Subject: Small self-running cat toy, ladybird shape

Hello,

We sell pet toys under our own label to two large pet-shop chains. They ask for a small battery toy that scuttles over the floor by itself while a cat chases it. We'd like a ladybird, and people should be able to see something moving inside. We expect to sell 500,000 a year. Both chains reopen prices every spring, so the finished toy, cell included, has to leave the factory at no more than 0.90 US dollars.

It should be small enough to bat about: at most 50 mm long, 21 mm wide and 20 mm high, antennae included, and no heavier than 10 g. It must run on one LR44 cell, which we already buy in bulk, for about 0.7 hours of running.

On laminate or tile we want at least 0.2 m/s. It needs no steering, but it must not mark skirting boards when it runs into them. Cats will knock it over all the time. On a hard floor it should get back on its feet within 5 seconds, at least 8 times in 10, and still do so when the cell is half spent.

A cat that pins it to the floor must not switch it off. The on/off control has to take 20 N from a thumb. The toy will be licked and wiped with a damp cloth, but nobody will wash it in a bowl.

Button cells are our main worry. The battery compartment must open only with a tool, any fastener must stay attached when it is opened, and the cover must hold the 72 N pull of UL 4200A for 10 seconds. Owners should be able to change the cell without tweezers.

Please tell us what you would propose, and where you see risks.

Kind regards

---

**What the brief comes down to**

Three demands pull against each other. The toy must throw itself about hard enough to get off its back, on one small cell, inside 21 mm of width. The cover over that cell must hold 72 N. And at 0.90 dollars there is room for one motor, one switch and very few pieces. At 500,000 a year, moulds and a stamping die pay for themselves, so every plastic piece can come finished from its mould, but for two eyes inked on the head.

**Travel by shaking**

Wheels would need a gear train, axles and bearings, and they do nothing once the toy lies on its side. Instead, an off-centre weight shakes the body on two rows of rubber legs that lean backward. When the weight presses the body down, the legs bend and push it forward. When it lifts the body, they slip forward again. There is one driven assembly, and the same shaking can roll the toy over.

**A weight that can lift the toy**

The motor is a bought coreless one, 6 mm across and 10 long, supplied with weight and leads. An LR44 gives about 1.55 V behind some 4 ohm. At 80 mA that leaves 1.55 − 0.08 × 4 = 1.23 V, for which the motor is wound, and it turns at about 10,000 rpm.

The weight is a half cylinder of 3 mm radius and 3.9 mm length, no wider than the can, on a shaft that stands out 5.5 mm. In tungsten alloy it has 1.02 g, centred 1.1 mm off the axis. On a fresh cell it throws 0.00102 × 0.0011 × 1047² = 1.23 N, about fourteen times the weight of an 8.7 g toy. On a half-spent one I expect 8,000 rpm, and 0.00102 × 0.0011 × 838² = 0.79 N, still nine times. A weight 2.5 mm long would save 1.4 mm of head and throw 0.77 N on a fresh cell, but only 0.5 N on a half-spent one. Steel would be cheaper, but at 7.85 against 17.5 g/cm³ the same shape throws only 0.35 N there. The righting target decides for tungsten.

To start, the motor must lift the weight: 0.0100 N × 1.1 mm = 0.011 mN m, against about 0.1 mN m at stall. No gearing is needed, and the motor's own bearings carry the shaft.

**The cell stands on edge**

Laid flat, the cell needs a pocket of 11.9 mm and two walls of 1.1, so a box 14.1 wide. Add 1.0 of air, 1.4 of leg and 1.1 of rim on each side, and the toy is 21.1 wide, over the limit. On edge, the cell and its contacts fit a box 9.4 wide. The price is height, which the brief allows.

A crosswise motor fails the same way: 10 mm of can, 5.5 of shaft and two walls make 17.7 before any legs. So everything stands in one line: weight, motor, switch, cell, lid screw. The motor lies low, with 0.5 mm between the weight and the floor of the box.

**A back made to roll**

The back is round in section, up to 8.55 mm in radius about an axis 8.7 above the floor. I estimate the centre of mass at 8.1. Upside down, it is then above the axis, and the toy rolls off its back. The axis dips toward the nose, though, so less than 0.6 mm parts the two, on an estimate. The centre of mass must be worked out from the pieces, and the upper shell lightened if it lies too high. The weight's sideways throw has to do the rest, as the toy can still lie on its side, on rim and feet.

**One soft skin**

A painted shell with glued-in leg strips and a separate bumper would mean several more operations, and cats would pull at the strips. I mould one red TPE skin, about 65 Shore A, over the upper shell. It gives the colour, the rim, the antennae and all fourteen legs in one shot. The rim stands outside the hard parts all round, so soft rubber meets the skirting board.

The skin is 0.7 mm thick. The spots and the stripe down the back are openings that raised pads of the shell fill flush, so they need no paint. The legs stand at a pitch of 3.4 mm. Each leans back 2.9 mm over its 8.4 mm height and tapers to 1.5 × 1.2 at the foot. Two slides in the mould form them.

**Two shells, no screw between them**

The upper shell is a clear, smoke-tinted ABS grade, so the spinning weight shows through the head. The lower shell is opaque ABS of the same colour. They meet in a 0.5 mm step and are joined with solvent cement. Screws would show through the dome and cost time. Only the cell can be changed afterwards.

A loose motor would rattle and waste the shaking. Its can is therefore glued into two ribs hollowed to 6.1 mm, between a bulkhead and a kerb.

**A lid for a pull of 72 N**

A snap lid opens without a tool, so the lid has one screw at the tail and two tongues at the front. The tongues lie over a sill in the lower shell. With the pull at the cell's centre, 7.55 mm from the screw on a span of 14.1, the tongues carry 72 × 7.55 / 14.1 = 39 N and the screw 33 N.

- Each tongue is 2.2 × 1.5 mm with a lever of about 0.7: 19.3 × 0.7 / 0.825 = 16 MPa.
- The tray bends with 33.4 × 7.55 = 252 N mm. With sides of 1.1 mm, its 9.4 × 3.55 mm channel section would have about 15 mm⁴ and the rim 2.4 from the neutral line. That would be about 40 MPa of compression at the rim, against some 45 for ABS. The sides are therefore 1.6 mm thick, grown inward: with 19 mm⁴ the rim sees 252 × 2.23 / 19 = 30 MPa.
- The sill, as a free ledge 7.1 × 1.1 mm, sees 39 × 0.7 / 1.43 = 19 MPa.
- The seam has roughly 65 mm² of cemented face, so about 1 MPa on average.

The screw must stay with the lid. It is screwed once through a collar of 1.4 mm bore and then turns there on a 1.2 mm neck. The collar alone wouldn't keep it: a hard pull, or turning the undone screw further while pulling, could bring the thread out again. So a split steel ring, 2.0 mm across and 0.4 thick, is sprung onto the neck and stops the thread short of the collar. The neck stands 0.5 mm out of the lid's sleeve while the ring is put on from the side. Inside, the sleeve's 2.2 mm bore keeps the ring from opening. Undone, the 3.0 mm of thread draws back into the sleeve: with the ring it takes 3.4 of the 3.6 mm there.

**A lever between skids**

The slide switch sits crosswise between motor and cell, its lever pointing down. Two skids and the sill stand 0.2 mm below the lever's tip, so a pinned toy rests on them. The belly is sunk between the skids for a fingernail.

Pushed inward with 20 N, the switch bears on two posts of the upper shell, 5.4 mm apart and about 1.1 mm² each. At either end of its travel the lever is 1 mm off centre, so the nearer post takes 20 × 3.7 / 5.4 = 13.7 N, or about 12 MPa. Pushed sideways, the acetal lever of 1.5 mm square is loaded about 1.55 mm from the body: 20 × 1.55 / 0.56 = 55 MPa. Near its tip, at 1.85 mm, the same push gives 66 MPa, about all that acetal bears.

**Contacts and leads**

One stamped contact serves both faces of the cell, because it has a solder tag at each end. That saves a second die. The spring steel is nickel plated so that it takes solder. Three leads of 0.5 mm close the loop, and their slack stands in loops over the switch, away from the weight. The switch alone controls the motor, with no circuit board.

**Assembly and cell change**

Motor, switch and contacts are soldered together in a jig, so no iron comes near a shell. Then the switch, the motor and the contacts go into the lower shell from above. The circuit is tested, the seam is cemented and the upper shell pressed on. The screw is put through the lid's collar, gets its ring and is drawn back. Then cell and lid follow from below, and the screw is driven home.

To change the cell, the owner undoes the screw, slides the lid back 1.3 mm and lifts it off. The cell then stands about 2.4 mm out of its well, to be pinched between two fingertips that push the soft legs aside.

**Check against the brief**

- Size: met; about 46.0 × 18.4 × 17.3 mm with antennae, against 50 × 21 × 20.
- Mass: met by estimate, about 8.7 g against 10 g.
- One LR44: met. Running time: to be tested. I expect about 55 mAh at this drain, and 55 / 80 = 0.69 h. The long weight may draw more; the motor must then be wound for less current.
- Speed: to be tested. At an estimated 2 mm a turn and 167 turns a second it makes 0.33 m/s on a smooth floor. But the legs bend only 0.6 mm at the foot, which alone gives 0.10 m/s. The 0.2 m/s asked for takes 1.2 mm a turn; if the toy doesn't glide that far, the legs must be made to bend further.
- Righting itself: to be tested, on a fresh cell and on a half-spent one. At 8,000 rpm the weight still throws 0.79 N, nine times what the toy weighs; whether the motor keeps its speed with so long a weight has to be tested. If not, a stronger one is needed. Soft floors will be worse still.
- No marks on skirting boards: to be tested. On its feet the toy touches them only with soft rubber, but the red may rub off; the skin would then need another pigment.
- Moving works visible: met, from above through the head.
- Pinned by a paw: not shown yet. On its feet on a flat floor the toy has 0.2 mm to spare as drawn, but the tolerances of switch and mouldings must be added up against that, and the skids deepened if they use it up. To be tested with the toy on its side or back, where a claw can get between the skids; if one moves the lever, the gap must be narrowed.
- 20 N on the control: to be tested. Inward, the posts hold by calculation, but I have no force rating for the bought switch itself; sideways, no margin is left near the lever's tip, so the switch needs a thicker lever.
- Tool to open: met by the screw. Fastener stays attached: to be tested, with a hard pull and with turning the undone screw further while pulling. The ring on its neck has to hold against both.
- 72 N for 10 seconds: to be tested. The lid's rim is the weak point, with 30 MPa by calculation against some 45.
- Cell change without tweezers: to be tested, as the legs stand close beside the cell.
- Licking and a damp cloth: to be tested. The top is closed, but the lever's slot and the lid's joint have no seals, so it must not be dipped. If licking wets the contacts, both need seals.
- 0.90 dollars: not costed, so still open; pieces and assembly must be priced before the moulds are ordered. Direct drive, no board, unpainted spots, one contact for both sides and a cemented seam serve it. The tungsten weight, made half as long again for the half-spent cell, and the screw's ring work against it.

One more trade-off: the upper shell's sides are up to about 2.2 mm thick at the edge, to carry the legs. They'll cool slowly and may sink, but the skin covers them.

design.py (build123d, millimetres) builds the pieces and their assembly, and ends with product, the parts list, where each made piece names the folder of its shop programs. Its other words: bodies: what moves as one, the first standing still; joins: how the copies of a body hold; joints: a tree, each at 0 in the pose drawn; holds_by: the pair that keeps a setting, or hand, or load; flexible: thin and springy; rolls: how it runs on the floor; cables: drawn only; order: each copy with the way it comes from, and how far; show: about six seconds of the product at work; along: threaded on before the wire is fixed; in_place: wound, tied or threaded where it sits; limbs: a latch, tab or flap that bends as part of its piece; yearly: how many are made in a year; spec: the ratings, loads, sizes and flows of such a product; drives: what moves each axis.

FILE: design.py
"""Vibrating ladybug cat toy: one motor shakes it along on two rows of leaning rubber legs."""

import functools
import math

from build123d import *

# X runs from the nose to the tail, Z up from the floor. The two eyes are ink on the dome and are left off.

# Walls and fits
SKIN = 0.7
ROOF = 1  # of the upper shell
WALL = 1.1  # of the box and the lid
RIB, ROOT_R = 1.1, 0.3
DRAFT, RIB_DRAFT = 1, 0.5
PLAY = 0.1  # on each side of a moulded fit
LEAD_IN, LEAD_IN_ANGLE = 0.4, 25  # at the mouths of pockets and slots

# Head dome and back. The back is its plan outline (x, half width) turned about its axis.
# The toy's centre of mass lies below that axis, so that it can't rest on its back.
EDGE_Z = 9.1  # lower edge of the upper shell
HEAD_X, HEAD_Z, HEAD_R = 5.7, 10, 6.5
BACK_PLAN = [(5.1, 5.5), (7.6, 6.5), (12, 7.5), (16, 8.1), (21, 8.45), (26, 8.55), (31, 8.3), (35, 7.6), (38, 6.25), (40.2, 3.9), (41.2, 0)]
NECK_ANGLE = 25
BACK_HALF = max(y for _, y in BACK_PLAN)
CROWN_X, BACK_AXIS_Z = 28, 8.7
CROWN_Z = BACK_AXIS_Z + BACK_HALF
BACK_PITCH = 1.5  # nose down

# Rim bead
RIM_PLAN = [(-1.5, 0), (-0.8, 3.1), (0.7, 5.3), (3, 6.8), (5.6, 7.3), (7.9, 7.35), (12, 8.1), (16, 8.7), (21, 9.1), (26, 9.2), (31, 8.95), (35, 8.3), (38.4, 6.8), (40.9, 4.1), (41.9, 0)]
RIM_Z0, RIM_Z1, RIM_R = 8.2, 9.6, 0.5
RIM_MID = (RIM_Z0 + RIM_Z1) / 2

# Openings in the skin; pads of the clear shell fill them flush
SPOTS = [(15.2, 4.8, 3.8, 3.4), (22.7, 5.3, 2.4, 2.2), (32, 4.6, 6.8, 4.5)]  # x, y, length, width
CENTRE_SPOT_X, CENTRE_SPOT_D = 22.8, 4.3
SPINE_W, SPINE_BLEND = 1.4, 0.8
FLARE_X0, FLARE_X1, FLARE_END, FLARE_W = 30.5, 39.5, 40.1, 5.4

# Antennae
ANTENNA_PATH = [(0.2, 2.7, RIM_MID), (-2.2, 3.15, 9.9), (-3.6, 3.5, 11.4)]
ANTENNA_DS, KNOB_D = [1.1, 1, 0.9, 0.85, 0.8], 1  # from root to tip

# Legs, seven a side at an even pitch
LEG_X, LEG_PITCH = 12.5, 3.4
LEG_GROUPS = [(4, 5.7), (2, 6.7), (1, 5.9)]  # from the front: count, inner face at the root
LEG_ROWS = [(8.4, 0, 1.8, 1.4), (5.6, 0.5, 1.6, 1.3), (2.8, 1.5, 1.5, 1.25), (0, 2.9, 1.5, 1.2)]  # z, lean back, length, thickness
LEG_SPLAY, LEG_R, FOOT_R = 0.5, 0.5, 0.35
KNEE_Z, LEG_FLEX = 4, 9  # a running leg bends 0.6 at the foot
HOP = 2  # the way that the toy makes in one turn of the weight
LEGS = [(LEG_X + k * LEG_PITCH, y) for k, y in enumerate(y for count, y in LEG_GROUPS for _ in range(count))]

# Coreless vibration motor 6 x 10, sold with its tungsten weight and leads; it lies low, just over the floor of the box
AXIS_Z = 6.5
MOTOR_X = 8.4  # front face
MOTOR_D, MOTOR_L = 6, 10
MOTOR_END = MOTOR_X + MOTOR_L
MOTOR_CAP, MOTOR_NOSE_D, MOTOR_NOSE_L = 0.4, 2.2, 0.5
SHAFT_D, SHAFT_OUT, SHAFT_IN = 0.8, 5.5, 7
MOTOR_RPM = 10000  # on a fresh cell
CRADLE_X = [11.7, 16.7]
CRADLE_D, CRADLE_Z = MOTOR_D + PLAY, AXIS_Z - 1  # room for the glue that beds the can, and the top of the lower ribs
WEIGHT_L, WEIGHT_R = 3.9, 3  # long enough to right the toy on a half-spent cell
WEIGHT_GAP, WEIGHT_CHAMFER, WEIGHT_EDGE_R = 0.55, 0.6, 0.3  # the chamfer clears the box's round nose
WEIGHT_X = MOTOR_X - WALL - WEIGHT_GAP - WEIGHT_L
HUB_R, CRIMP_GAP, CRIMP_BITE = 1.1, 0.3, 0.02

# Slide switch, crosswise between motor and cell
SWITCH_L, SWITCH_W, SWITCH_H = 6.8, 3.5, 3.5
KERB_T, KERB_H = 0.7, 1  # between motor and switch
SWITCH_X, SWITCH_Z = MOTOR_END + KERB_T + 2 * PLAY + SWITCH_W / 2, AXIS_Z - MOTOR_D / 2 - PLAY
SWITCH_END, SWITCH_TOP = SWITCH_X + SWITCH_W / 2, SWITCH_Z + SWITCH_H
LEVER, LEVER_IN, LEVER_OUT, SWITCH_TRAVEL = 1.5, 1, 2, 2
LUG_PITCH, LUG_W, LUG_T, LUG_H = 2, 0.6, 0.3, 1.8
UNIT_PLAY = 0.05  # inside the switch and the motor

# LR44 cell (IEC 60086: 5.0 to 5.4 high), on edge with its plus face to -Y
CELL_D, CELL_H, CELL_BUTTON_D, CELL_BUTTON_H = 11.6, 5.4, 8.8, 0.3
CELL_X, CELL_Z = 30.1, 8.15
POCKET_D, POCKET_W = 11.9, 5.6

# The box between the legs: a trough for motor and switch, and the cell's well
BOX_W, WELL_R = 9.4, 1.5
NOSE_R = HEAD_R - ROOF - PLAY
WELL_X0, WELL_X1 = CELL_X - POCKET_D / 2, CELL_X + POCKET_D / 2
BELLY_Z, BELLY_R, FLOOR_R = 1.9, 1.4, 0.3
KEEL_Z, KEEL_CHAMFER = 1.2, 0.3  # underside of the lid, and of the guard that stands 0.2 beyond the switch's lever
SILL_Z = KEEL_Z + WALL
GUARD_X, GUARD_ANGLE, SKID_W = 12, 30, 1.3  # where the guard's two skids begin, their slope and width
RECESS_X = CRADLE_X[1] + RIB / 2  # from here to the sill the belly is sunk for a fingernail
LEVER_PLAY = 0.2
MOUTH_Z = 4.8  # the well ends here: with the lid off, 2.4 of the cell stands out to be pinched
SEAM_Z = AXIS_Z + MOTOR_D / 2 + PLAY  # of the two shells
LIP = 0.5  # step along the seam, down to the upper shell's edge
HATCH_W, SHUT_OFF = 11.2, 0.3  # opening under the upper shell, and the bare land round its ends
TIE_X = [4, CRADLE_X[0], 19, 26]  # ribs from the box to the shell's side
NOSE_PIN_X, PIN_BOSS_D, SOCKET_BOSS_D = 1, 1.8, 3.6
PIN_D, PIN_H, PIN_LEAD = 1.2, 1.2, 0.3
SADDLE_Y, SADDLE_Z = 1.3, 12  # ribs over the cell
POST_Y = 2.2  # a post over each end of the switch takes the finger's push
STOP_W, STOP_T, STOP_Z = 2, 1.2, 9.2  # the stop between switch and cell

# Battery lid: a shallow tray that slides forward, two tongues over the guard's sill
LID_X, LID_Z = WELL_X0 + PLAY, MOUTH_Z - PLAY / 2  # its front and its rim
LID_SIDE = 1.6  # its long sides, thicker than WALL for the 72 N pull
TONGUE_W, TONGUE_L, TONGUE_T, TONGUE_LEAD = 2.2, 1.3, 1.5, 0.2
TONGUE_Y, TONGUE_Z = STOP_W / 2 + 2 * PLAY, SILL_Z + PLAY
GUSSET_TOP, GUSSET_L = 0.4, 2.4  # behind the tongues
RAMP_X = 34.3  # the lid steps up here, so that the screw's head ends level with it

# Captive screw: it cuts its way through the lid's collar once, and then turns there on its neck.
# Undone, its whole thread draws back into the lid's sleeve, where a split ring on the neck stops it short of the collar
SCREW_D, SCREW_L, SCREW_PITCH, SCREW_HEAD_D, SCREW_HEAD_H = 1.7, 8, 0.6, 3.2, 1.2
NECK_D, NECK_L = 1.2, 5
RING_D, RING_T, RING_MOUTH = 2, 0.4, 1.1
SCREW_X, EAR_Z = WELL_X1 + 1.6, KEEL_Z + SCREW_HEAD_H
COLLAR_D, COLLAR_T = 1.4, 0.9
SLEEVE_D, SLEEVE_BORE = 3.7, RING_D + 2 * PLAY  # too narrow for the ring to open
SLEEVE_L = 4.5  # with the collar; the neck stands out 0.5 beyond it, for the ring to be put on
BOSS_D, BOSS_Z0, BOSS_Z1 = 3.4, EAR_Z + SLEEVE_L, EAR_Z + SCREW_L
BOSS_FLARE = 45  # spreads the screw's pull over the whole end wall
PILOT_D, PILOT_MOUTH_D = 1.35, 1.7

# Cell contacts: a bridge on two barbed arms that stand in slots, with a leaf hanging between them and a solder tag at each end
STRIP, BEND_R = 0.2, 0.8
CONTACT_W, CONTACT_H, CONTACT_Z, CONTACT_LEAD = 6.6, 7.8, 5.8, 0.3
CONTACT_Y = 3.55  # its back
BRIDGE, BEND_LAND = 1.4, 0.2
LEAF_W, LEAF_GAP, LEAF_L, LEAF_TIP, TIP_ANGLE = 2.8, 0.5, 4.6, 0.8, 42
LEAF_PRELOAD = 5.5  # free, the leaf stands 0.47 further in. Leaf, bridge and arms give 2.8 N/mm: 1.3 N on a cell of 5.4, 0.75 N on one of 5.0
SLIT_R, TAG_R = 0.15, 0.2
TAG_L, TAG_ANGLE, TAG_HOLE_D, TAG_HOLE_AT = 1.9, 30, 0.6, 1.25  # turned in, so that the joint lies 0.8 off the wall and 1.2 off the cell
BARB, BARB_Z, BARB_L = 0.35, 2.6, 1.2  # each bites 0.2 into the end of its slot
SLOT_W, SLOT_L, SLOT_GRIP = 0.25, CONTACT_W + 2 * PLAY, 0.6
LEAF_ANGLE = math.degrees(math.asin((CONTACT_Y - STRIP - CELL_H / 2) / (LEAF_L + BEND_LAND / 2)))

# Leads, 32 AWG
LEAD_D, LEAD_Y, LEAD_Z = 0.5, 1.2, AXIS_Z + 1
LOOP_X, LOOP_Y, LOOP_Z, LOOP_R = MOTOR_END + 0.6, 1.7, 12.3, 1.7  # where the motor's leads turn over, and their bend

FAR = 30  # reaches through everything
LOW = (Align.CENTER, Align.CENTER, Align.MIN)
HIGH = (Align.CENTER, Align.CENTER, Align.MAX)


def tan(angle):
    return math.tan(math.radians(angle))


def level(z):
    return Plane.XY.offset(z)


def prism(plan, z0, z1, draft=0):
    """A plan drawn at z0 and carried up or down to z1, narrowing by the draft."""
    with BuildPart() as solid:
        with BuildSketch(level(z0)):
            add(plan)
        extrude(amount=z1 - z0, taper=draft)
    return solid.part


def block(x0, x1, y0, y1, z0, z1, draft=-RIB_DRAFT):
    """A rib or pocket that has these sizes at z0 and widens toward z1."""
    with BuildSketch() as plan:
        with Locations(((x0 + x1) / 2, (y0 + y1) / 2)):
            Rectangle(abs(x1 - x0), abs(y1 - y0))
    return prism(plan.sketch, z0, z1, draft)


def cross_rib(x0, x1, width, z0, z1, draft=-RIB_DRAFT):
    return block(x0, x1, -width / 2, width / 2, z0, z1, draft)


def across(points):
    """A side view (x, z), carried right across the toy."""
    with BuildPart() as solid:
        with BuildSketch(Plane.XZ):
            Polygon(*points, align=None)
        extrude(amount=FAR, both=True)
    return solid.part


def seat(d, x0, x1):
    """A round seat on the motor's axis."""
    with BuildPart() as solid:
        with BuildSketch(Plane.YZ.offset(x0)):
            with Locations((0, AXIS_Z)):
                Circle(d / 2)
        extrude(amount=x1 - x0)
    return solid.part


def wall_plan(inset=0, start=-WELL_R):
    """The box's two long walls and its end wall, from x = start."""
    with BuildSketch() as plan:
        with Locations((start, 0)):
            Rectangle(WELL_X1 + WALL - inset - start, BOX_W - 2 * inset, align=(Align.MIN, Align.CENTER))
        fillet(plan.vertices().group_by(Axis.X)[-1], WELL_R - inset)
    return plan.sketch


def box_plan(inset=0, nose_inset=None):
    """The same with the round nose that fits into the dome."""
    with BuildSketch() as plan:
        with Locations((HEAD_X, 0)):
            Circle(NOSE_R - (inset if nose_inset is None else nose_inset))
            Rectangle(2 * FAR, FAR, align=(Align.MIN, Align.CENTER))
        add(wall_plan(inset), mode=Mode.INTERSECT)
    return plan.sketch


def boss_plan(d, flare=0):
    """Round about the lid's screw, and from there straight, or flared, to the well."""
    x, y, _ = Vector(SCREW_X, 0) + Vector(0, d / 2).rotate(Axis.Z, -flare)
    foot = y + (x - WELL_X1) * tan(flare)
    with BuildSketch() as plan:
        Polygon((WELL_X1, foot), (WELL_X1, -foot), (x, -y), (x, y), align=None)
        with Locations((SCREW_X, 0)):
            Circle(d / 2)
        split(bisect_by=Plane.YZ.offset(WELL_X1))
    return plan.sketch


# The outer form, from which the upper shell and the skin are cut


@functools.cache
def back(inset=0):
    """The back above the shell's edge, or the same so far under its surface."""
    ends = [Vector(1, 0).rotate(Axis.Z, NECK_ANGLE), Vector(0, -1)]
    outline = Edge.make_spline([Vector(p) for p in BACK_PLAN], ends, scale=False)
    marks = [outline.param_at_point(p) for p in BACK_PLAN]
    points = [outline.position_at(t) + outline.tangent_at(t).rotate(Axis.Z, -90) * inset for t in marks]
    with BuildPart() as turned:
        with BuildSketch(Plane(origin=(0, 0, 0), x_dir=(1, 0, 0), z_dir=(0, 1, 0))):
            with BuildLine():
                Spline(*points, tangents=ends, tangent_scalars=(1, 1))
                Polyline(points[-1], (points[0].X, 0), points[0])
            make_face()
        revolve(axis=Axis.X)
    with BuildPart() as body:
        with Locations(Location((CROWN_X, 0, BACK_AXIS_Z), (0, -BACK_PITCH, 0)) * Location((-CROWN_X, 0, 0))):
            add(turned.part)
        split(bisect_by=level(EDGE_Z))
    return body.part


@functools.cache
def dome(inset=0):
    """The head: half a ball on a short, drafted skirt."""
    with BuildPart() as head:
        with BuildSketch(Plane.XZ):
            with BuildLine():
                ball = CenterArc((HEAD_X, HEAD_Z), HEAD_R - inset, 90, 90 - DRAFT)
                skirt = PolarLine(ball @ 1, (ball @ 1).Y - EDGE_Z, -90 - DRAFT, length_mode=LengthMode.VERTICAL)
                Polyline(skirt @ 1, (HEAD_X, EDGE_Z), ball @ 0)
            make_face()
        revolve(axis=Axis((HEAD_X, 0, 0), (0, 0, 1)))
    return head.part


@functools.cache
def windows():
    """The spots and the flared spine, as upright prisms."""
    with BuildSketch() as plan:
        with BuildLine():
            spine = Polyline((HEAD_X, 0), (HEAD_X, SPINE_W / 2), (FLARE_X0, SPINE_W / 2))
            TangentArc(spine @ 1, (FLARE_X1, FLARE_W / 2), tangent=(1, 0))
            mirror(about=Plane.XZ)
            ThreePointArc((FLARE_X1, FLARE_W / 2), (FLARE_END, 0), (FLARE_X1, -FLARE_W / 2))
        make_face()
        with Locations((CENTRE_SPOT_X, 0)):
            Circle(CENTRE_SPOT_D / 2)
        fillet(plan.vertices().filter_by(lambda v: abs(v.X - CENTRE_SPOT_X) < CENTRE_SPOT_D and abs(v.Y) > PLAY), SPINE_BLEND)
        for x, y, length, width in SPOTS:
            with Locations((x, y), (x, -y)):
                Ellipse(length / 2, width / 2)
    return prism(plan.sketch, RIM_Z1 + ROOF, CROWN_Z + ROOF)


# Upper shell


@functools.cache
def shell_outside():
    """The upper shell as a solid: the dome, and the back sunk by the skin's thickness but for its pads."""
    with BuildPart() as solid:
        add(back())
        add(windows(), mode=Mode.INTERSECT)
        add(back(SKIN))
        add(dome())
    return solid.part


def switch_posts(top):
    """Two ribs down the walls, as far up as top; below the seam they taper to pass inside the lower shell."""
    inside, foot = BOX_W / 2 - WALL, SWITCH_TOP + PLAY
    with BuildPart() as posts:
        add(block(SWITCH_X - RIB / 2, SWITCH_X + RIB / 2, POST_Y, inside + WALL / 2, foot, top))
        with BuildSketch(Plane.YZ):
            Polygon((inside - 3 * PLAY, foot), (inside - PLAY, SEAM_Z), (BOX_W, SEAM_Z), (BOX_W, foot), align=None)
        extrude(amount=FAR, mode=Mode.SUBTRACT)
        mirror(about=Plane.XZ)
    return posts.part


def roof_fittings():
    """What hangs from the roof: the upper walls of the box, their ribs and the boss for the nose pin."""
    inside = BOX_W - 2 * WALL
    with BuildPart() as parts:
        # Walls, tied to the shell's sides
        add(prism(wall_plan(), RIM_Z0, CROWN_Z, -RIB_DRAFT))
        for x in TIE_X:
            for side in (1, -1):
                add(block(x - RIB / 2, x + RIB / 2, side * (BOX_W - LIP) / 2, side * BACK_HALF, RIM_Z0, CROWN_Z))
        add(prism(wall_plan(WALL), SEAM_Z, CROWN_Z + ROOF, RIB_DRAFT), mode=Mode.SUBTRACT)
        # Step for the lower shell's lip
        add(prism(wall_plan(LIP - PLAY), SEAM_Z, RIM_Z0), mode=Mode.SUBTRACT)
        # Lead-in over the contacts
        add(cross_rib(CELL_X - SLOT_L / 2 - RIB, CELL_X + SLOT_L / 2 + RIB, inside - PLAY, SEAM_Z + LEAD_IN, SEAM_Z, -LEAD_IN_ANGLE), mode=Mode.SUBTRACT)
        # Bulkhead, and ribs that shut the motor in
        add(cross_rib(MOTOR_X - WALL, MOTOR_X - PLAY / 2, inside + PLAY, SEAM_Z, CROWN_Z))
        for x in CRADLE_X:
            add(cross_rib(x - RIB / 2, x + RIB / 2, inside + PLAY, SEAM_Z, CROWN_Z))
        upright = parts.edges().filter_by(lambda e: e.length > 3 and abs((e % 0.5).Z) > 0.99)
        fillet([e for e in upright if WEIGHT_X < e.center().X < MOTOR_END and abs(abs(e.center().Y) - inside / 2) < ROOT_R], ROOT_R)
        add(switch_posts(CROWN_Z))
        # Saddles over the cell, and a stop over each contact's bridge
        for side in (1, -1):
            add(block(WELL_X0 + WALL / 2, WELL_X1 + PLAY, side * SADDLE_Y - RIB / 2, side * SADDLE_Y + RIB / 2, SADDLE_Z, CROWN_Z))
            add(block(CELL_X - RIB / 2, CELL_X + RIB / 2, side * (POCKET_W / 2 + 2 * PLAY), side * (BOX_W - WALL) / 2, CONTACT_Z + CONTACT_H + PLAY, CROWN_Z))
        with BuildSketch(Plane.XZ):
            with Locations((CELL_X, CELL_Z)):
                Circle(CELL_D / 2 + PLAY)
        extrude(amount=POCKET_W / 2, both=True, mode=Mode.SUBTRACT)
        # Boss at the nose
        with BuildSketch(level(SEAM_Z)):
            RectangleRounded(2 * (NOSE_PIN_X + RIB), SOCKET_BOSS_D, ROOT_R)
        extrude(amount=CROWN_Z - SEAM_Z, taper=-RIB_DRAFT)
    return parts.part


@functools.cache
def shell_hollow():
    """The free room under the upper shell, with an open slot for the nose pin and a socket for the screw's boss.
    Its sides stand upright over the hatch, so that the skin's ledge and every leg's root lie under solid shell."""
    with BuildPart() as room:
        add(back(SKIN + ROOF))
        add(cross_rib(0, 2 * FAR, HATCH_W, EDGE_Z, CROWN_Z, RIB_DRAFT), mode=Mode.INTERSECT)
        add(dome(ROOF))
        add(roof_fittings(), mode=Mode.SUBTRACT)
        with BuildSketch(level(SEAM_Z)):
            SlotCenterPoint((NOSE_PIN_X + PIN_D, 0), (NOSE_PIN_X, 0), PIN_D + 2 * PLAY)
        extrude(amount=PIN_H + 2 * PLAY)
        with BuildSketch(level(BOSS_Z1 + 2 * PLAY)):
            with Locations((SCREW_X, 0)):
                SlotCenterPoint((-BOSS_D / 4, 0), (0, 0), BOSS_D + 2 * PLAY)
        extrude(amount=EDGE_Z - BOSS_Z1 - 2 * PLAY, taper=-2 * DRAFT)
    return room.part


def make_upper_shell():
    with BuildPart() as shell:
        add(shell_outside())
        add(shell_hollow(), mode=Mode.SUBTRACT)
        add(switch_posts(SEAM_Z))
    return shell.part


# Skin


def leg_plane(y):
    """The flat inner face of the legs whose roots begin at y."""
    return Plane((0, y, LEG_ROWS[0][0]), x_dir=(1, 0, 0), z_dir=Vector(0, 1, 0).rotate(Axis.X, LEG_SPLAY))


@functools.cache
def leg():
    """One leg of the +Y row, rooted at x = 0, y = 0."""
    with BuildPart() as limb:
        for z, lean, length, thick in LEG_ROWS:
            with BuildSketch(level(z)):
                with Locations((lean, (LEG_ROWS[0][0] - z) * tan(LEG_SPLAY))):
                    RectangleRounded(length, 2 * thick, LEG_R)
        loft()
        fillet(limb.faces().sort_by(Axis.Z)[0].edges(), FOOT_R)
        split(bisect_by=leg_plane(0))
    return limb.part


def antenna_line():
    return Edge.make_three_point_arc(*ANTENNA_PATH)


@functools.cache
def rim():
    """The rim as a full plate, with the antennae."""
    line = antenna_line()
    with BuildPart() as antenna:
        for k, d in enumerate(ANTENNA_DS):
            t = k / (len(ANTENNA_DS) - 1)
            with BuildSketch(Plane(line @ t, x_dir=line.normal(), z_dir=line % t)):
                Circle(d / 2)
        loft()
        with Locations(Plane(line @ 1, z_dir=line % 1)):
            Sphere(KNOB_D / 2)
    with BuildPart() as plate:
        with BuildSketch(level(RIM_Z0)):
            with BuildLine():
                Spline(*RIM_PLAN[::-1], *[(x, -y) for x, y in RIM_PLAN[1:-1]], periodic=True)
            make_face()
        extrude(amount=RIM_Z1 - RIM_Z0)
        levels = plate.edges().group_by(Axis.Z)
        fillet(levels[0] + levels[-1], RIM_R)
        add([antenna.part, antenna.part.mirror(Plane.XZ)])
    return plate.part


def hatch():
    """The opening in the skin's underside through which the box hangs. It is nowhere narrower than the shell's hollow, so the core draws straight out."""
    tail, corner = BACK_PLAN[-1][0] - SKIN - ROOF + SHUT_OFF, WELL_X1 + SHUT_OFF
    with BuildSketch() as plan:
        with BuildLine():
            Polyline((corner, HATCH_W / 2), (HEAD_X, HATCH_W / 2), (HEAD_X, -HATCH_W / 2), (corner, -HATCH_W / 2))
            ThreePointArc((corner, HATCH_W / 2), (tail, 0), (corner, -HATCH_W / 2))
        make_face()
        with Locations((HEAD_X, 0)):
            Circle(HEAD_R - ROOF + SHUT_OFF)
    return prism(plan.sketch, EDGE_Z, RIM_Z0)


def make_skin():
    with BuildPart() as skin:
        add(rim())
        add(back())
        with BuildPart(mode=Mode.SUBTRACT):
            add(back(SKIN))
            add(dome())
            add(windows())
        add(hatch(), mode=Mode.SUBTRACT)
        row = [leg().moved(Location((x, y, 0))) for x, y in LEGS]
        add(row + [limb.mirror(Plane.XZ) for limb in row])
    return skin.part


# Lower shell and lid


def trough(inset, top, radius):
    """The trough as a solid with its rounded belly, or the room inside it."""
    with BuildPart() as solid:
        add(prism(box_plan(inset), top, BELLY_Z + inset, RIB_DRAFT))
        split(bisect_by=Plane.YZ.offset(CELL_X), keep=Keep.BOTTOM)
        fillet([e for e in solid.faces().sort_by(Axis.Z)[0].edges() if e.center().X < WELL_X0], radius)
    return solid.part


def guard():
    """Two skids and a sill round the switch's lever. A paw that pins the toy presses these on the floor, and the sill hides the lid's front edge."""
    rise = BELLY_Z + BELLY_R - KEEL_Z
    with BuildPart() as solid:
        add(prism(wall_plan(start=HEAD_X), EDGE_Z, KEEL_Z, RIB_DRAFT))
        split(bisect_by=Plane.YZ.offset(CELL_X), keep=Keep.BOTTOM)
        chamfer(solid.edges().group_by(Axis.Z)[0].sort_by(SortBy.LENGTH)[-2:], KEEL_CHAMFER)
        add(across([(0, KEEL_Z), (0, KEEL_Z + rise), (GUARD_X, KEEL_Z + rise), (GUARD_X + rise / tan(GUARD_ANGLE), KEEL_Z)]), mode=Mode.SUBTRACT)
    return solid.part


def recess():
    """The room between the skids, which deepens toward the sill, and the slot for the lever."""
    sill, roof = SWITCH_X + LEVER / 2 + LEVER_PLAY, SWITCH_Z - WALL
    with BuildPart() as room:
        add(cross_rib(0, sill, BOX_W - 2 * SKID_W, SWITCH_Z, 0, -DRAFT))
        add(across([(GUARD_X, 0), (GUARD_X, BELLY_Z), (RECESS_X - WALL, BELLY_Z), (RECESS_X, roof), (FAR, roof), (FAR, 0)]), mode=Mode.INTERSECT)
        add(cross_rib(sill - LEVER - 2 * LEVER_PLAY, sill, LEVER + SWITCH_TRAVEL + 2 * LEVER_PLAY, SWITCH_Z, 0, -DRAFT))
    return room.part


@functools.cache
def tub():
    """The lower shell as a solid, up to the seam, with all that is sunk into it from below."""
    with BuildPart() as solid:
        add(prism(wall_plan(start=GUARD_X), EDGE_Z, MOUTH_Z, RIB_DRAFT))
        add([trough(0, EDGE_Z, BELLY_R), guard()])
        add(cross_rib(WELL_X0, 2 * FAR, FAR, MOUTH_Z, 0), mode=Mode.SUBTRACT)
        # Lip
        add(prism(box_plan(LIP, 0), EDGE_Z, SEAM_Z))
        # Recess for the lever, lead-in for the cell, and a notch for the lid's sleeve
        add(recess(), mode=Mode.SUBTRACT)
        add(cross_rib(WELL_X0 + WALL / 2, WELL_X1 - WALL / 2, POCKET_W, MOUTH_Z + LEAD_IN, MOUTH_Z, -LEAD_IN_ANGLE), mode=Mode.SUBTRACT)
        add(cross_rib(WELL_X1 - WALL, 2 * FAR, SLEEVE_D + 2 * PLAY, BOSS_Z0, 0), mode=Mode.SUBTRACT)
        # Boss for the lid's screw; its top locates the upper shell
        add(prism(boss_plan(BOSS_D, BOSS_FLARE), EDGE_Z, BOSS_Z0, RIB_DRAFT))
        add(prism(boss_plan(BOSS_D), EDGE_Z, BOSS_Z1))
        chamfer([e for e in solid.edges().group_by(Axis.Z)[-1] if e.center().X > WELL_X1 + PLAY], 2 * PLAY)
        with Locations(Plane((SCREW_X, 0, BOSS_Z0), z_dir=(0, 0, -1))):
            CounterSinkHole(PILOT_D / 2, PILOT_MOUTH_D / 2, BOSS_Z1 - BOSS_Z0, 60)
    return solid.part


def stop(x0, x1, width, top):
    """A cross rib that stands on the floor and places a part, its top chamfered to lead that part in."""
    with BuildPart() as rib:
        add(cross_rib(x0, x1, width, top, KEEL_Z))
        chamfer(rib.edges().group_by(Axis.Z)[-1].filter_by(Axis.Y), 2 * PLAY)
    return rib.part


def floor_fittings():
    """What stands in the lower shell: the motor's cradle, the switch's pocket and the cell's guides."""
    with BuildPart() as parts:
        # Bulkhead and cradle under the motor
        add(stop(MOTOR_X - WALL, MOTOR_X - PLAY / 2, BOX_W, AXIS_Z))
        add(seat(MOTOR_NOSE_D + 4 * PLAY, MOTOR_X - 2 * WALL, MOTOR_X), mode=Mode.SUBTRACT)
        for x in CRADLE_X:
            add(cross_rib(x - RIB / 2, x + RIB / 2, BOX_W, CRADLE_Z, BELLY_Z))
        add(seat(CRADLE_D, MOTOR_X + WALL, MOTOR_END), mode=Mode.SUBTRACT)
        # Raised floor under the switch, with a kerb toward the motor and a stop toward the cell
        add(cross_rib(CRADLE_X[1], SWITCH_END + PLAY / 2, BOX_W, SWITCH_Z, KEEL_Z))
        add(stop(MOTOR_END + PLAY, MOTOR_END + PLAY + KERB_T, BOX_W, SWITCH_Z + KERB_H))
        add(stop(WELL_X0 - STOP_T, WELL_X0, STOP_W, STOP_Z))
        add(cross_rib(SWITCH_X, WELL_X0, STOP_W + 2 * (STOP_Z - SWITCH_Z) * tan(RIB_DRAFT), SWITCH_Z, KEEL_Z))
        # Guides for the cell, slotted for the contacts
        for side in (1, -1):
            for way in (1, -1):
                x0, x1 = CELL_X + way * (CONTACT_W / 2 - SLOT_GRIP), CELL_X + way * (SLOT_L / 2 + RIB)
                add(block(x0, x1, side * POCKET_W / 2, side * BOX_W / 2, MOUTH_Z, SEAM_Z, RIB_DRAFT))
            slot = CELL_X - SLOT_L / 2, CELL_X + SLOT_L / 2, side * (CONTACT_Y - SLOT_W), side * BOX_W / 2
            add([block(*slot, CONTACT_Z, SEAM_Z), block(*slot, SEAM_Z - LEAD_IN / 2, SEAM_Z, -LEAD_IN_ANGLE)], mode=Mode.SUBTRACT)
        # Boss under the nose pin
        with BuildSketch(level(SEAM_Z)):
            with Locations((NOSE_PIN_X, 0)):
                Circle(PIN_BOSS_D / 2)
        extrude(amount=BELLY_Z - SEAM_Z, taper=-RIB_DRAFT)
    return parts.part


def rib_roots(room):
    """The upright corners where the cell's guides meet the side walls."""
    upright = room.edges().filter_by(lambda e: e.length > 3 and abs((e % 0.5).Z) > 0.99)
    return [e for e in upright if SLOT_L / 2 + RIB / 2 < abs(e.center().X - CELL_X) < POCKET_D / 2 - WALL and abs(e.center().Y) > CONTACT_Y]


@functools.cache
def tub_hollow():
    """The free room in the lower shell. Behind the switch the floor steps down to the sill that the lid's tongues lie on."""
    with BuildPart() as room:
        add(trough(WALL, SEAM_Z, FLOOR_R))
        add(prism(wall_plan(WALL, SWITCH_X), SEAM_Z, SILL_Z, RIB_DRAFT))
        add(floor_fittings(), mode=Mode.SUBTRACT)
        fillet(rib_roots(room.part), ROOT_R)
    return room.part


def make_lower_shell():
    with BuildPart() as shell:
        add(tub())
        add(tub_hollow(), mode=Mode.SUBTRACT)
        with Locations((NOSE_PIN_X, 0, SEAM_Z)):
            Cylinder(PIN_D / 2, PIN_H, align=LOW)
        chamfer(shell.edges().group_by(Axis.Z)[-1], PIN_LEAD)
    return shell.part


def lid_line(inset=0):
    """The side view of the lid's underside from its ramp to the tail, or the same so far above it."""
    knee = RAMP_X - inset * tan(45 / 2)
    return [(knee, KEEL_Z + inset), (knee + EAR_Z - KEEL_Z, EAR_Z + inset), (2 * FAR, EAR_Z + inset)]


def lid_hollow():
    """The room inside the lid and over its tongues. The gusset passes under the cell as the lid slides back."""
    top = TONGUE_Z + TONGUE_T
    with BuildPart() as room:
        add(prism(wall_plan(WALL, LID_X - 2 * TONGUE_L), EDGE_Z, KEEL_Z, RIB_DRAFT))
        add(cross_rib(0, 2 * FAR, BOX_W - 2 * LID_SIDE, EDGE_Z, KEEL_Z, RIB_DRAFT), mode=Mode.INTERSECT)
        add(across([(0, LID_Z), (0, top), (LID_X + GUSSET_TOP, top), (LID_X + GUSSET_L, SILL_Z), *lid_line(WALL), (2 * FAR, LID_Z)]), mode=Mode.INTERSECT)
        fillet([e for e in room.edges().filter_by(Axis.Y) if e.center().Z < top - PLAY and e.center().X < WELL_X1 - WALL / 2], WALL / 2)
    return room.part


def make_battery_lid():
    tip, top = LID_X - TONGUE_L, TONGUE_Z + TONGUE_T
    with BuildPart() as lid:
        # Tray, flush with the box's walls
        add(prism(wall_plan(start=LID_X - PLAY / 2), EDGE_Z, KEEL_Z, RIB_DRAFT))
        split(bisect_by=level(LID_Z), keep=Keep.BOTTOM)
        add(across([*lid_line(), (2 * FAR, KEEL_Z)]), mode=Mode.SUBTRACT)
        chamfer(lid.edges().group_by(Axis.Z)[0].filter_by(Axis.X), KEEL_CHAMFER)
        add(lid_hollow(), mode=Mode.SUBTRACT)
        # Tongues
        with BuildSketch(Plane.XZ.offset(TONGUE_Y), Plane.XZ.offset(-TONGUE_Y - TONGUE_W)):
            Polygon((LID_X + GUSSET_TOP, TONGUE_Z), (LID_X + GUSSET_TOP, top), (tip, top), (tip, TONGUE_Z + TONGUE_LEAD), (tip + TONGUE_LEAD, TONGUE_Z), align=None)
        extrude(amount=TONGUE_W)
        # Sleeve for the screw, with the collar that keeps it
        add(prism(boss_plan(SLEEVE_D), LID_Z, EAR_Z, RIB_DRAFT))
        add(prism(boss_plan(SLEEVE_D), LID_Z, BOSS_Z0, RIB_DRAFT))
        with Locations((SCREW_X, 0, BOSS_Z0)):
            Hole(SLEEVE_BORE / 2, SLEEVE_L - COLLAR_T)
        with Locations(Plane((SCREW_X, 0, EAR_Z), z_dir=(0, 0, -1))):
            CounterSinkHole(COLLAR_D / 2, PILOT_MOUTH_D / 2, SLEEVE_L, 90)
    return lid.part


# Contact


def contact_outline():
    """Half of the contact's flat frame (across, up), from the leaf's root round one arm and a tag's root to the bridge's top."""
    edge, inner, under = CONTACT_W / 2, LEAF_W / 2 + LEAF_GAP, CONTACT_H - BRIDGE
    slit = [(LEAF_W / 2, under - BEND_LAND), (LEAF_W / 2, under), (inner, under), (inner, 0)]
    barb = [(edge, BARB_Z - BARB_L), (edge + BARB, BARB_Z), (edge, BARB_Z + BARB)]
    return [*slit, (edge - CONTACT_LEAD, 0), (edge, CONTACT_LEAD), *barb, (edge, under), (edge + BEND_LAND, under), (edge + BEND_LAND, CONTACT_H)]


def tag_line():
    """The middle of the strip along the tag at +X: where its bend begins and ends, and its way from there."""
    flat, out = Vector(1, 0, 0), Vector(1, 0, 0).rotate(Axis.Y, -TAG_ANGLE)
    root = Vector(CONTACT_W / 2 + BEND_LAND, CONTACT_H - BRIDGE / 2, STRIP / 2)
    return root, root + (flat + out) * (BEND_R + STRIP / 2) * tan(TAG_ANGLE / 2), out


def contact_tag():
    root, knee, out = tag_line()
    with BuildPart() as tag:
        with BuildLine() as bend:
            TangentArc(root, knee, tangent=(1, 0, 0))
        with BuildSketch(Plane(root, x_dir=(0, 1, 0), z_dir=(1, 0, 0))):
            Rectangle(BRIDGE, STRIP)
        sweep(path=bend.wire())
        with BuildSketch(Plane(knee, x_dir=out, z_dir=out.rotate(Axis.Y, -90))) as eye:
            Rectangle(TAG_L, BRIDGE, align=(Align.MIN, Align.CENTER))
            fillet(eye.vertices().group_by(Axis.X)[-1], TAG_R)
            with Locations((TAG_HOLE_AT, 0)):
                Circle(TAG_HOLE_D / 2, mode=Mode.SUBTRACT)
        extrude(amount=STRIP / 2, both=True)
    return tag.part


def make_contact():
    """Lies on XY with its feet on the X axis; the leaf and the tags rise toward +Z. The front tag takes the lead, so one piece serves both sides."""
    half, middle = contact_outline(), BEND_R + STRIP / 2
    flat = Vector(0, -1, 0)
    up, down = flat.rotate(Axis.X, -LEAF_ANGLE), flat.rotate(Axis.X, TIP_ANGLE - LEAF_ANGLE)
    root = Vector(0, half[0][1], STRIP / 2)
    knee = root + (flat + up) * middle * tan(LEAF_ANGLE / 2)
    crest = knee + up * LEAF_L
    toe = crest + (up + down) * middle * tan(TIP_ANGLE / 2)
    with BuildPart() as contact:
        with BuildSketch() as frame:
            Polygon(*half, *[(-u, v) for u, v in half[::-1]], align=None)
            fillet(frame.vertices().filter_by(lambda v: math.isclose(v.Y, CONTACT_H - BRIDGE) and abs(v.X) < CONTACT_W / 2 + PLAY), SLIT_R)
        extrude(amount=STRIP)
        with BuildLine() as leaf:
            TangentArc(root, knee, tangent=flat)
            Line(knee, crest)
            TangentArc(crest, toe, tangent=up)
            Line(toe, toe + down * LEAF_TIP)
        with BuildSketch(Plane(root, x_dir=(1, 0, 0), z_dir=flat)):
            Rectangle(LEAF_W, STRIP)
        sweep(path=leaf.wire())
        add([contact_tag(), contact_tag().mirror(Plane.YZ)])
    return contact.part


# Bought parts


def make_motor_can():
    """Its front face lies on z = 0, the shaft points to +Z."""
    with BuildPart() as can:
        Cylinder(MOTOR_D / 2, MOTOR_L, align=HIGH)
        fillet(can.edges().group_by(Axis.Z)[-1], 0.4)
        Cylinder(MOTOR_NOSE_D / 2, MOTOR_NOSE_L, align=LOW)
        with Locations((0, 0, -MOTOR_L)):
            Cylinder(MOTOR_D / 2 - 0.5, MOTOR_CAP, align=LOW, mode=Mode.SUBTRACT)  # the brush cap lies inside the rolled rim
        with Locations((0, 0, MOTOR_NOSE_L)):
            Hole(SHAFT_D / 2 + 0.02, SHAFT_IN + MOTOR_NOSE_L + UNIT_PLAY)
    return can.part


def make_motor_shaft():
    with BuildPart() as shaft:
        with Locations((0, 0, SHAFT_OUT)):
            Cylinder(SHAFT_D / 2, SHAFT_OUT + SHAFT_IN, align=HIGH)
        chamfer(shaft.edges().group_by(Axis.Z)[-1], 0.1)
    return shaft.part


def make_weight():
    """Its groove lies on Z, its mass toward +X; the motor's maker crimps its lips over the shaft."""
    with BuildPart() as swept:
        Cylinder(WEIGHT_R, WEIGHT_L, align=LOW, rotation=(0, 0, 180))
        chamfer(swept.edges().group_by(Axis.Z)[0], WEIGHT_CHAMFER)
    with BuildPart() as weight:
        with BuildSketch() as section:
            Circle(WEIGHT_R)
            split(bisect_by=Plane.YZ)
            fillet(section.vertices().filter_by(lambda v: math.isclose(abs(v.Y), WEIGHT_R)), WEIGHT_EDGE_R)
            Circle(HUB_R)
            Circle((SHAFT_D - CRIMP_BITE) / 2, mode=Mode.SUBTRACT)
            Rectangle(WEIGHT_R, CRIMP_GAP, align=(Align.MAX, Align.CENTER), mode=Mode.SUBTRACT)
        extrude(amount=WEIGHT_L)
        add(swept.part, mode=Mode.INTERSECT)
    return weight.part


def make_switch_body():
    """Its lever face lies on z = 0, its lugs point up."""
    with BuildPart() as body:
        Box(SWITCH_L, SWITCH_W, SWITCH_H - 0.6, align=LOW)  # steel frame
        Box(SWITCH_L - 0.4, SWITCH_W - 0.4, SWITCH_H, align=LOW)  # base
        Box(LEVER + SWITCH_TRAVEL, LEVER + 2 * UNIT_PLAY, LEVER_IN + UNIT_PLAY, align=LOW, mode=Mode.SUBTRACT)
        with Locations((-LUG_PITCH / 2, 0, SWITCH_H), (LUG_PITCH / 2, 0, SWITCH_H)):
            Box(LUG_W, LUG_T, LUG_H, align=LOW)
    return body.part


def make_switch_lever():
    with BuildPart() as lever:
        with Locations((0, 0, -LEVER_OUT)):
            Box(LEVER, LEVER, LEVER_OUT + LEVER_IN, align=LOW)
        chamfer(lever.edges().group_by(Axis.Z)[0], 0.15)
    return lever.part


def make_cell():
    """Its plus face lies on z = 0."""
    with BuildPart() as cell:
        Cylinder(CELL_D / 2, CELL_H - CELL_BUTTON_H, align=LOW)
        fillet(cell.edges().filter_by(GeomType.CIRCLE), 0.4)
        Cylinder(CELL_BUTTON_D / 2, CELL_H, align=LOW)
        fillet(cell.edges().group_by(Axis.Z)[-1], 0.2)
    return cell.part


def make_lid_screw():
    with BuildPart() as screw:
        Cylinder(SCREW_HEAD_D / 2, SCREW_HEAD_H, align=LOW)
        fillet(screw.edges().group_by(Axis.Z)[-1], 0.7)
        Cylinder(NECK_D / 2, NECK_L, align=HIGH)
        with Locations((0, 0, -NECK_L)):
            Cylinder(SCREW_D / 2, SCREW_L - NECK_L, align=HIGH)
        chamfer(screw.edges().group_by(Axis.Z)[0], (SCREW_D - NECK_D) / 2)
        for turn in (0, 90):
            with Locations(Location((0, 0, SCREW_HEAD_H), turn)):
                Box(SCREW_D, 0.4, 0.8, align=HIGH, mode=Mode.SUBTRACT)  # cross recess
    return screw.part


def make_screw_ring():
    """Lies on XY with its mouth toward +X, and grips the screw's neck lightly."""
    with BuildPart() as ring:
        with BuildSketch():
            Circle(RING_D / 2)
            Circle((NECK_D - CRIMP_BITE) / 2, mode=Mode.SUBTRACT)
            Rectangle(RING_D, RING_MOUTH, align=(Align.MIN, Align.CENTER), mode=Mode.SUBTRACT)
        extrude(amount=RING_T)
    return ring.part


if __name__ == "__main__":
    motor_place = Location((MOTOR_X, 0, AXIS_Z), (0, -90, 0))
    contact = make_contact()
    assembly = Compound(children=[
        Location() * make_lower_shell(),  # Lower shell-1
        Location() * make_upper_shell(),  # Upper shell-1
        Location() * make_skin(),  # Skin-1
        Location() * make_battery_lid(),  # Battery lid-1
        Location((SCREW_X, 0, EAR_Z), (180, 0, 0)) * make_lid_screw(),  # Lid screw-1
        Location((SCREW_X, 0, EAR_Z + COLLAR_T)) * make_screw_ring(),  # Screw ring-1
        motor_place * make_motor_can(),  # Motor can-1
        motor_place * make_motor_shaft(),  # Motor shaft-1
        Location((WEIGHT_X, 0, AXIS_Z), (0, 90, 0)) * make_weight(),  # Weight-1
        Location((SWITCH_X, 0, SWITCH_Z), 90) * make_switch_body(),  # Switch body-1
        Location((SWITCH_X, -SWITCH_TRAVEL / 2, SWITCH_Z)) * make_switch_lever(),  # Switch lever-1
        Location((CELL_X, -CELL_H / 2, CELL_Z), (-90, 0, 0)) * make_cell(),  # Cell-1
        Location((CELL_X, -CONTACT_Y, CONTACT_Z), (90, 180, 0)) * contact,  # Contact-1
        Location((CELL_X, CONTACT_Y, CONTACT_Z), (90, 0, 0)) * contact,  # Contact-2
    ])


def lead(colour, *points):
    return {"d": LEAD_D, "finish": f"{colour} plastic", "through": [["body", list(at), list(way)] for at, way in points]}


def motor_lead(side):
    """Out of the brush cap, and up behind the motor."""
    cap = MOTOR_END - MOTOR_CAP
    return [((cap, side * LEAD_Y, LEAD_Z), (1, 0, 0)), ((cap + LOOP_R, side * (LEAD_Y + PLAY), LEAD_Z + LOOP_R), (0, side * 0.1, 1)),
            ((LOOP_X, side * LOOP_Y, LOOP_Z), (0, 0, 1))]


def lug(side):
    return SWITCH_X, side * LUG_PITCH / 2, SWITCH_TOP + LUG_H


def to_contact(side):
    """Between the wall and the contact's front tag, to the back of its hole."""
    _, knee, out = tag_line()
    hole = knee + out * TAG_HOLE_AT
    return (CELL_X - hole.X, side * (CONTACT_Y - hole.Z + LEAD_D / 2), CONTACT_Z + hole.Y), (1, side * 0.4, 0)


def leg_limb(k, x, y, side):
    """The slim half of a leg, which bends backward as the weight presses the body down."""
    _, lean, length, thick = LEG_ROWS[-1]
    rear = x + lean + length / 2
    inner, outer = sorted([side * (y - PLAY), side * (y + 2 * thick)])
    return {"name": f"{'right' if side > 0 else 'left'} leg {k}", "of": "Skin-1", "box": [[rear - LEG_PITCH, inner, -PLAY], [rear, outer, KNEE_Z]],
            "at": [rear - LEG_PITCH + length / 2, side * (y + thick / 2), KNEE_Z], "axis": [0, -1, 0], "range": [0, LEG_FLEX]}


def stroke(turns, seconds):
    """The toy after so many turns of the weight: a hop further for each, its legs bent while the weight is down."""
    bent = LEG_FLEX if turns % 1 == 0 else 0
    return {"move": {"motor": 360 * turns, "roll": HOP * turns, **{limb["name"]: bent for limb in LEG_LIMBS}}, "seconds": seconds, "steady": True}


LEG_LIMBS = [leg_limb(k, x, y, side) for side in (1, -1) for k, (x, y) in enumerate(LEGS, 1)]
MOTOR = f"coreless vibration motor 6 x 10 with tungsten weight {WEIGHT_L} long and leads, 1.3 V 80 mA, 11000 rpm"
SWITCH = f"slide switch SPST, {SWITCH_L} x {SWITCH_W} x {SWITCH_H}, {SWITCH_TRAVEL} mm travel, 0.3 A"
SMOKE = "#3c3234"

product = {
    "name": "Vibrating ladybug cat toy",
    "yearly": 500000,
    "pieces": {
        "Lower shell": {"folder": "lower_shell", "material": "ABS", "finish": f"{SMOKE} plastic"},
        "Upper shell": {"folder": "upper_shell", "material": "ABS", "finish": f"{SMOKE} clear"},  # the clear grade is MABS
        "Skin": {"folder": "skin", "material": "TPE", "finish": "#cb3738 rubber"},  # 65 Shore A, a grade that bonds to ABS
        "Battery lid": {"folder": "battery_lid", "material": "ABS", "finish": f"{SMOKE} plastic"},
        "Contact": {"folder": "contact", "material": "stainless spring steel 301", "finish": "nickel", "flexible": True},
        "Lid screw": {"bought": f"captive thread-forming screw {SCREW_D} x {SCREW_L}, pan head, cross recess, neck {NECK_D} x {NECK_L}", "material": "zinc steel", "finish": "zinc steel",
                      "threads": [{"male": True, "d": SCREW_D, "pitch": -SCREW_PITCH, "from": [0, 0, -NECK_L], "to": [0, 0, -SCREW_L]}]},  # the thread that it forms in the boss grips it against the shaking
        "Screw ring": {"bought": f"split retaining ring {NECK_D} x {RING_D} x {RING_T}", "material": "stainless spring steel 301", "finish": "steel", "flexible": True},
        "Motor can": {"bought": MOTOR, "material": "steel, nickel plated", "finish": "nickel", "grams": 1.3},
        "Motor shaft": {"bought": MOTOR, "material": "stainless steel", "finish": "steel", "grams": 0.05},
        "Weight": {"bought": MOTOR, "material": "tungsten alloy", "finish": "steel", "grams": 1.02},  # 17.5 g/cm3
        "Switch body": {"bought": SWITCH, "material": "zinc steel", "finish": "zinc steel", "grams": 0.2},
        "Switch lever": {"bought": SWITCH, "material": "pom", "finish": "black plastic", "grams": 0.01},
        "Cell": {"bought": "LR44 alkaline button cell, 1.5 V 160 mAh", "material": "steel, nickel plated", "finish": "nickel", "grams": 2},
    },
    "bodies": {"body": ["Lower shell-1"], "rotor": ["Motor shaft-1", "Weight-1"], "slider": ["Switch lever-1"]},
    "joins": [
        ["Skin-1", "Upper shell-1", "overmould"],
        ["Upper shell-1", "Lower shell-1", "glue"],  # solvent cement along the step of the seam: only the cell can be changed afterwards
        ["Motor can-1", "Lower shell-1", "glue"],  # bedded in its cradle, so that it can't rattle
        ["Switch body-1", "Lower shell-1", "glue"],  # its steel frame in the pocket, likewise
        ["Contact-1", "Lower shell-1", "press"],  # by its two barbs
        ["Contact-2", "Lower shell-1", "press"],
        ["Weight-1", "Motor shaft-1", "crimp"],
        ["Screw ring-1", "Lid screw-1", "press"],  # sprung onto the neck
    ],
    "joints": [
        {"name": "motor", "type": "hinge", "on": "body", "moves": "rotor", "at": [MOTOR_X, 0, AXIS_Z], "axis": [1, 0, 0]},
        {"name": "switch", "type": "slide", "on": "body", "moves": "slider", "at": [SWITCH_X, 0, SWITCH_Z], "axis": [0, 1, 0], "range": [0, SWITCH_TRAVEL],
         "holds_by": ["Switch lever-1", "Switch body-1"]},  # the switch's own detent; off as drawn
    ],
    "drives": [{"joint": "motor", "by": ["Motor can-1", "Motor shaft-1"], "rated": 0.00003, "peak": 0.0001, "speed": MOTOR_RPM * 6}],
    "limbs": LEG_LIMBS,
    "rolls": {"along": [-1, 0, 0], "wheels": []},
    # One rail: the LR44 cell, 1.55 V behind about 4 ohm. The motor (6 ohm) is wound for what that leaves: 155 mA and 0.11 mN m at the start,
    # 1.23 V, 80 mA and 10,000 rpm running, 8,000 rpm at 1.08 V. At this drain the cell gives about 55 of its 160 mAh.
    # The switch (0.3 A) is the motor's only driver and stop. No board or sensor, and the cell gives too little current to need a fuse.
    # Cell plus - Contact-1 - red link - switch - red motor lead - motor - blue motor lead - Contact-2 - cell minus.
    # The leads' slack stands in loops over the switch. Each is soldered to its lug or tag and relieved there by a dab of glue, neither drawn
    "cables": [
        lead("red", (lug(-1), (0, 0, 1)), ((SWITCH_X, -LUG_PITCH / 4, LOOP_Z), (0, 0, 1)),
             ((SWITCH_X + LOOP_R, -LEAD_Y, LOOP_Z + LOOP_R), (1, -0.5, 0)), to_contact(-1)),
        lead("red", *motor_lead(-1), (((LOOP_X + SWITCH_X) / 2, (LUG_PITCH / 2 - LOOP_Y) / 2, LOOP_Z + LOOP_R), (0.6, 0.8, 0)),
             ((SWITCH_X, LUG_PITCH / 2, LOOP_Z), (0, 0, -1)), (lug(1), (0, 0, -1))),
        lead("blue", *motor_lead(1), ((LOOP_X + LOOP_R, LOOP_Y, LOOP_Z + LOOP_R), (1, 0, 0)), to_contact(1)),
    ],
    # Motor, switch and contacts are soldered together in a jig first, and go in one after the other on their leads: no iron comes near a shell.
    "order": [
        {"put": ["Lower shell-1"]},
        {"put": ["Switch body-1", "Switch lever-1"], "from": [0, 0, 1], "travel": 12},
        {"put": ["Motor can-1", "Motor shaft-1", "Weight-1"], "from": [0, 0, 1], "travel": 10},
        {"put": ["Contact-1", "Contact-2"], "from": [0, 0, 1], "travel": 8},
        {"group": "top", "steps": [{"put": ["Upper shell-1"]}, {"put": ["Skin-1"], "in_place": "poured"}]},
        {"put": ["@top"], "from": [0, 0, 1], "travel": 16},
        {"put": ["Cell-1"], "from": [0, 0, -1], "travel": 16},
        {"group": "lid", "steps": [{"put": ["Battery lid-1"]}, {"put": ["Screw ring-1"], "from": [0, 0, 1], "travel": 6}]},
        {"put": ["@lid"], "path": [[TONGUE_L, 0, 0], [0, 0, -10]]},  # the screw hangs on the lid already, drawn back under its ring; it is listed where it is driven home
        {"put": ["Lid screw-1"], "from": [0, 0, -1], "travel": 10},  # driven home into the boss; it went through the collar, and got its ring, before the lid was fitted
    ],
    "show": [
        {"move": {"switch": SWITCH_TRAVEL}, "seconds": 0.5},
        *[stroke(k / 2, 0.25) for k in range(1, 9)],
        *[stroke(4 + 1.5 * k, 0.2) for k in range(1, 16)],
        {"move": {"switch": 0}, "seconds": 0.5},
    ],
    "spec": {"size": [46, 18.4, 17], "grams": 8.7, "volts": 1.5, "watts": 0.12, "run_hours": 0.7,  # mass and running time are estimates
             "loads": [{"joint": "switch", "newtons": 20},
                       {"on": "Battery lid-1", "newtons": 72, "way": [0, 0, -1], "at": [CELL_X, 0, KEEL_Z]}]},  # the pull test of UL 4200A, for 10 seconds
}
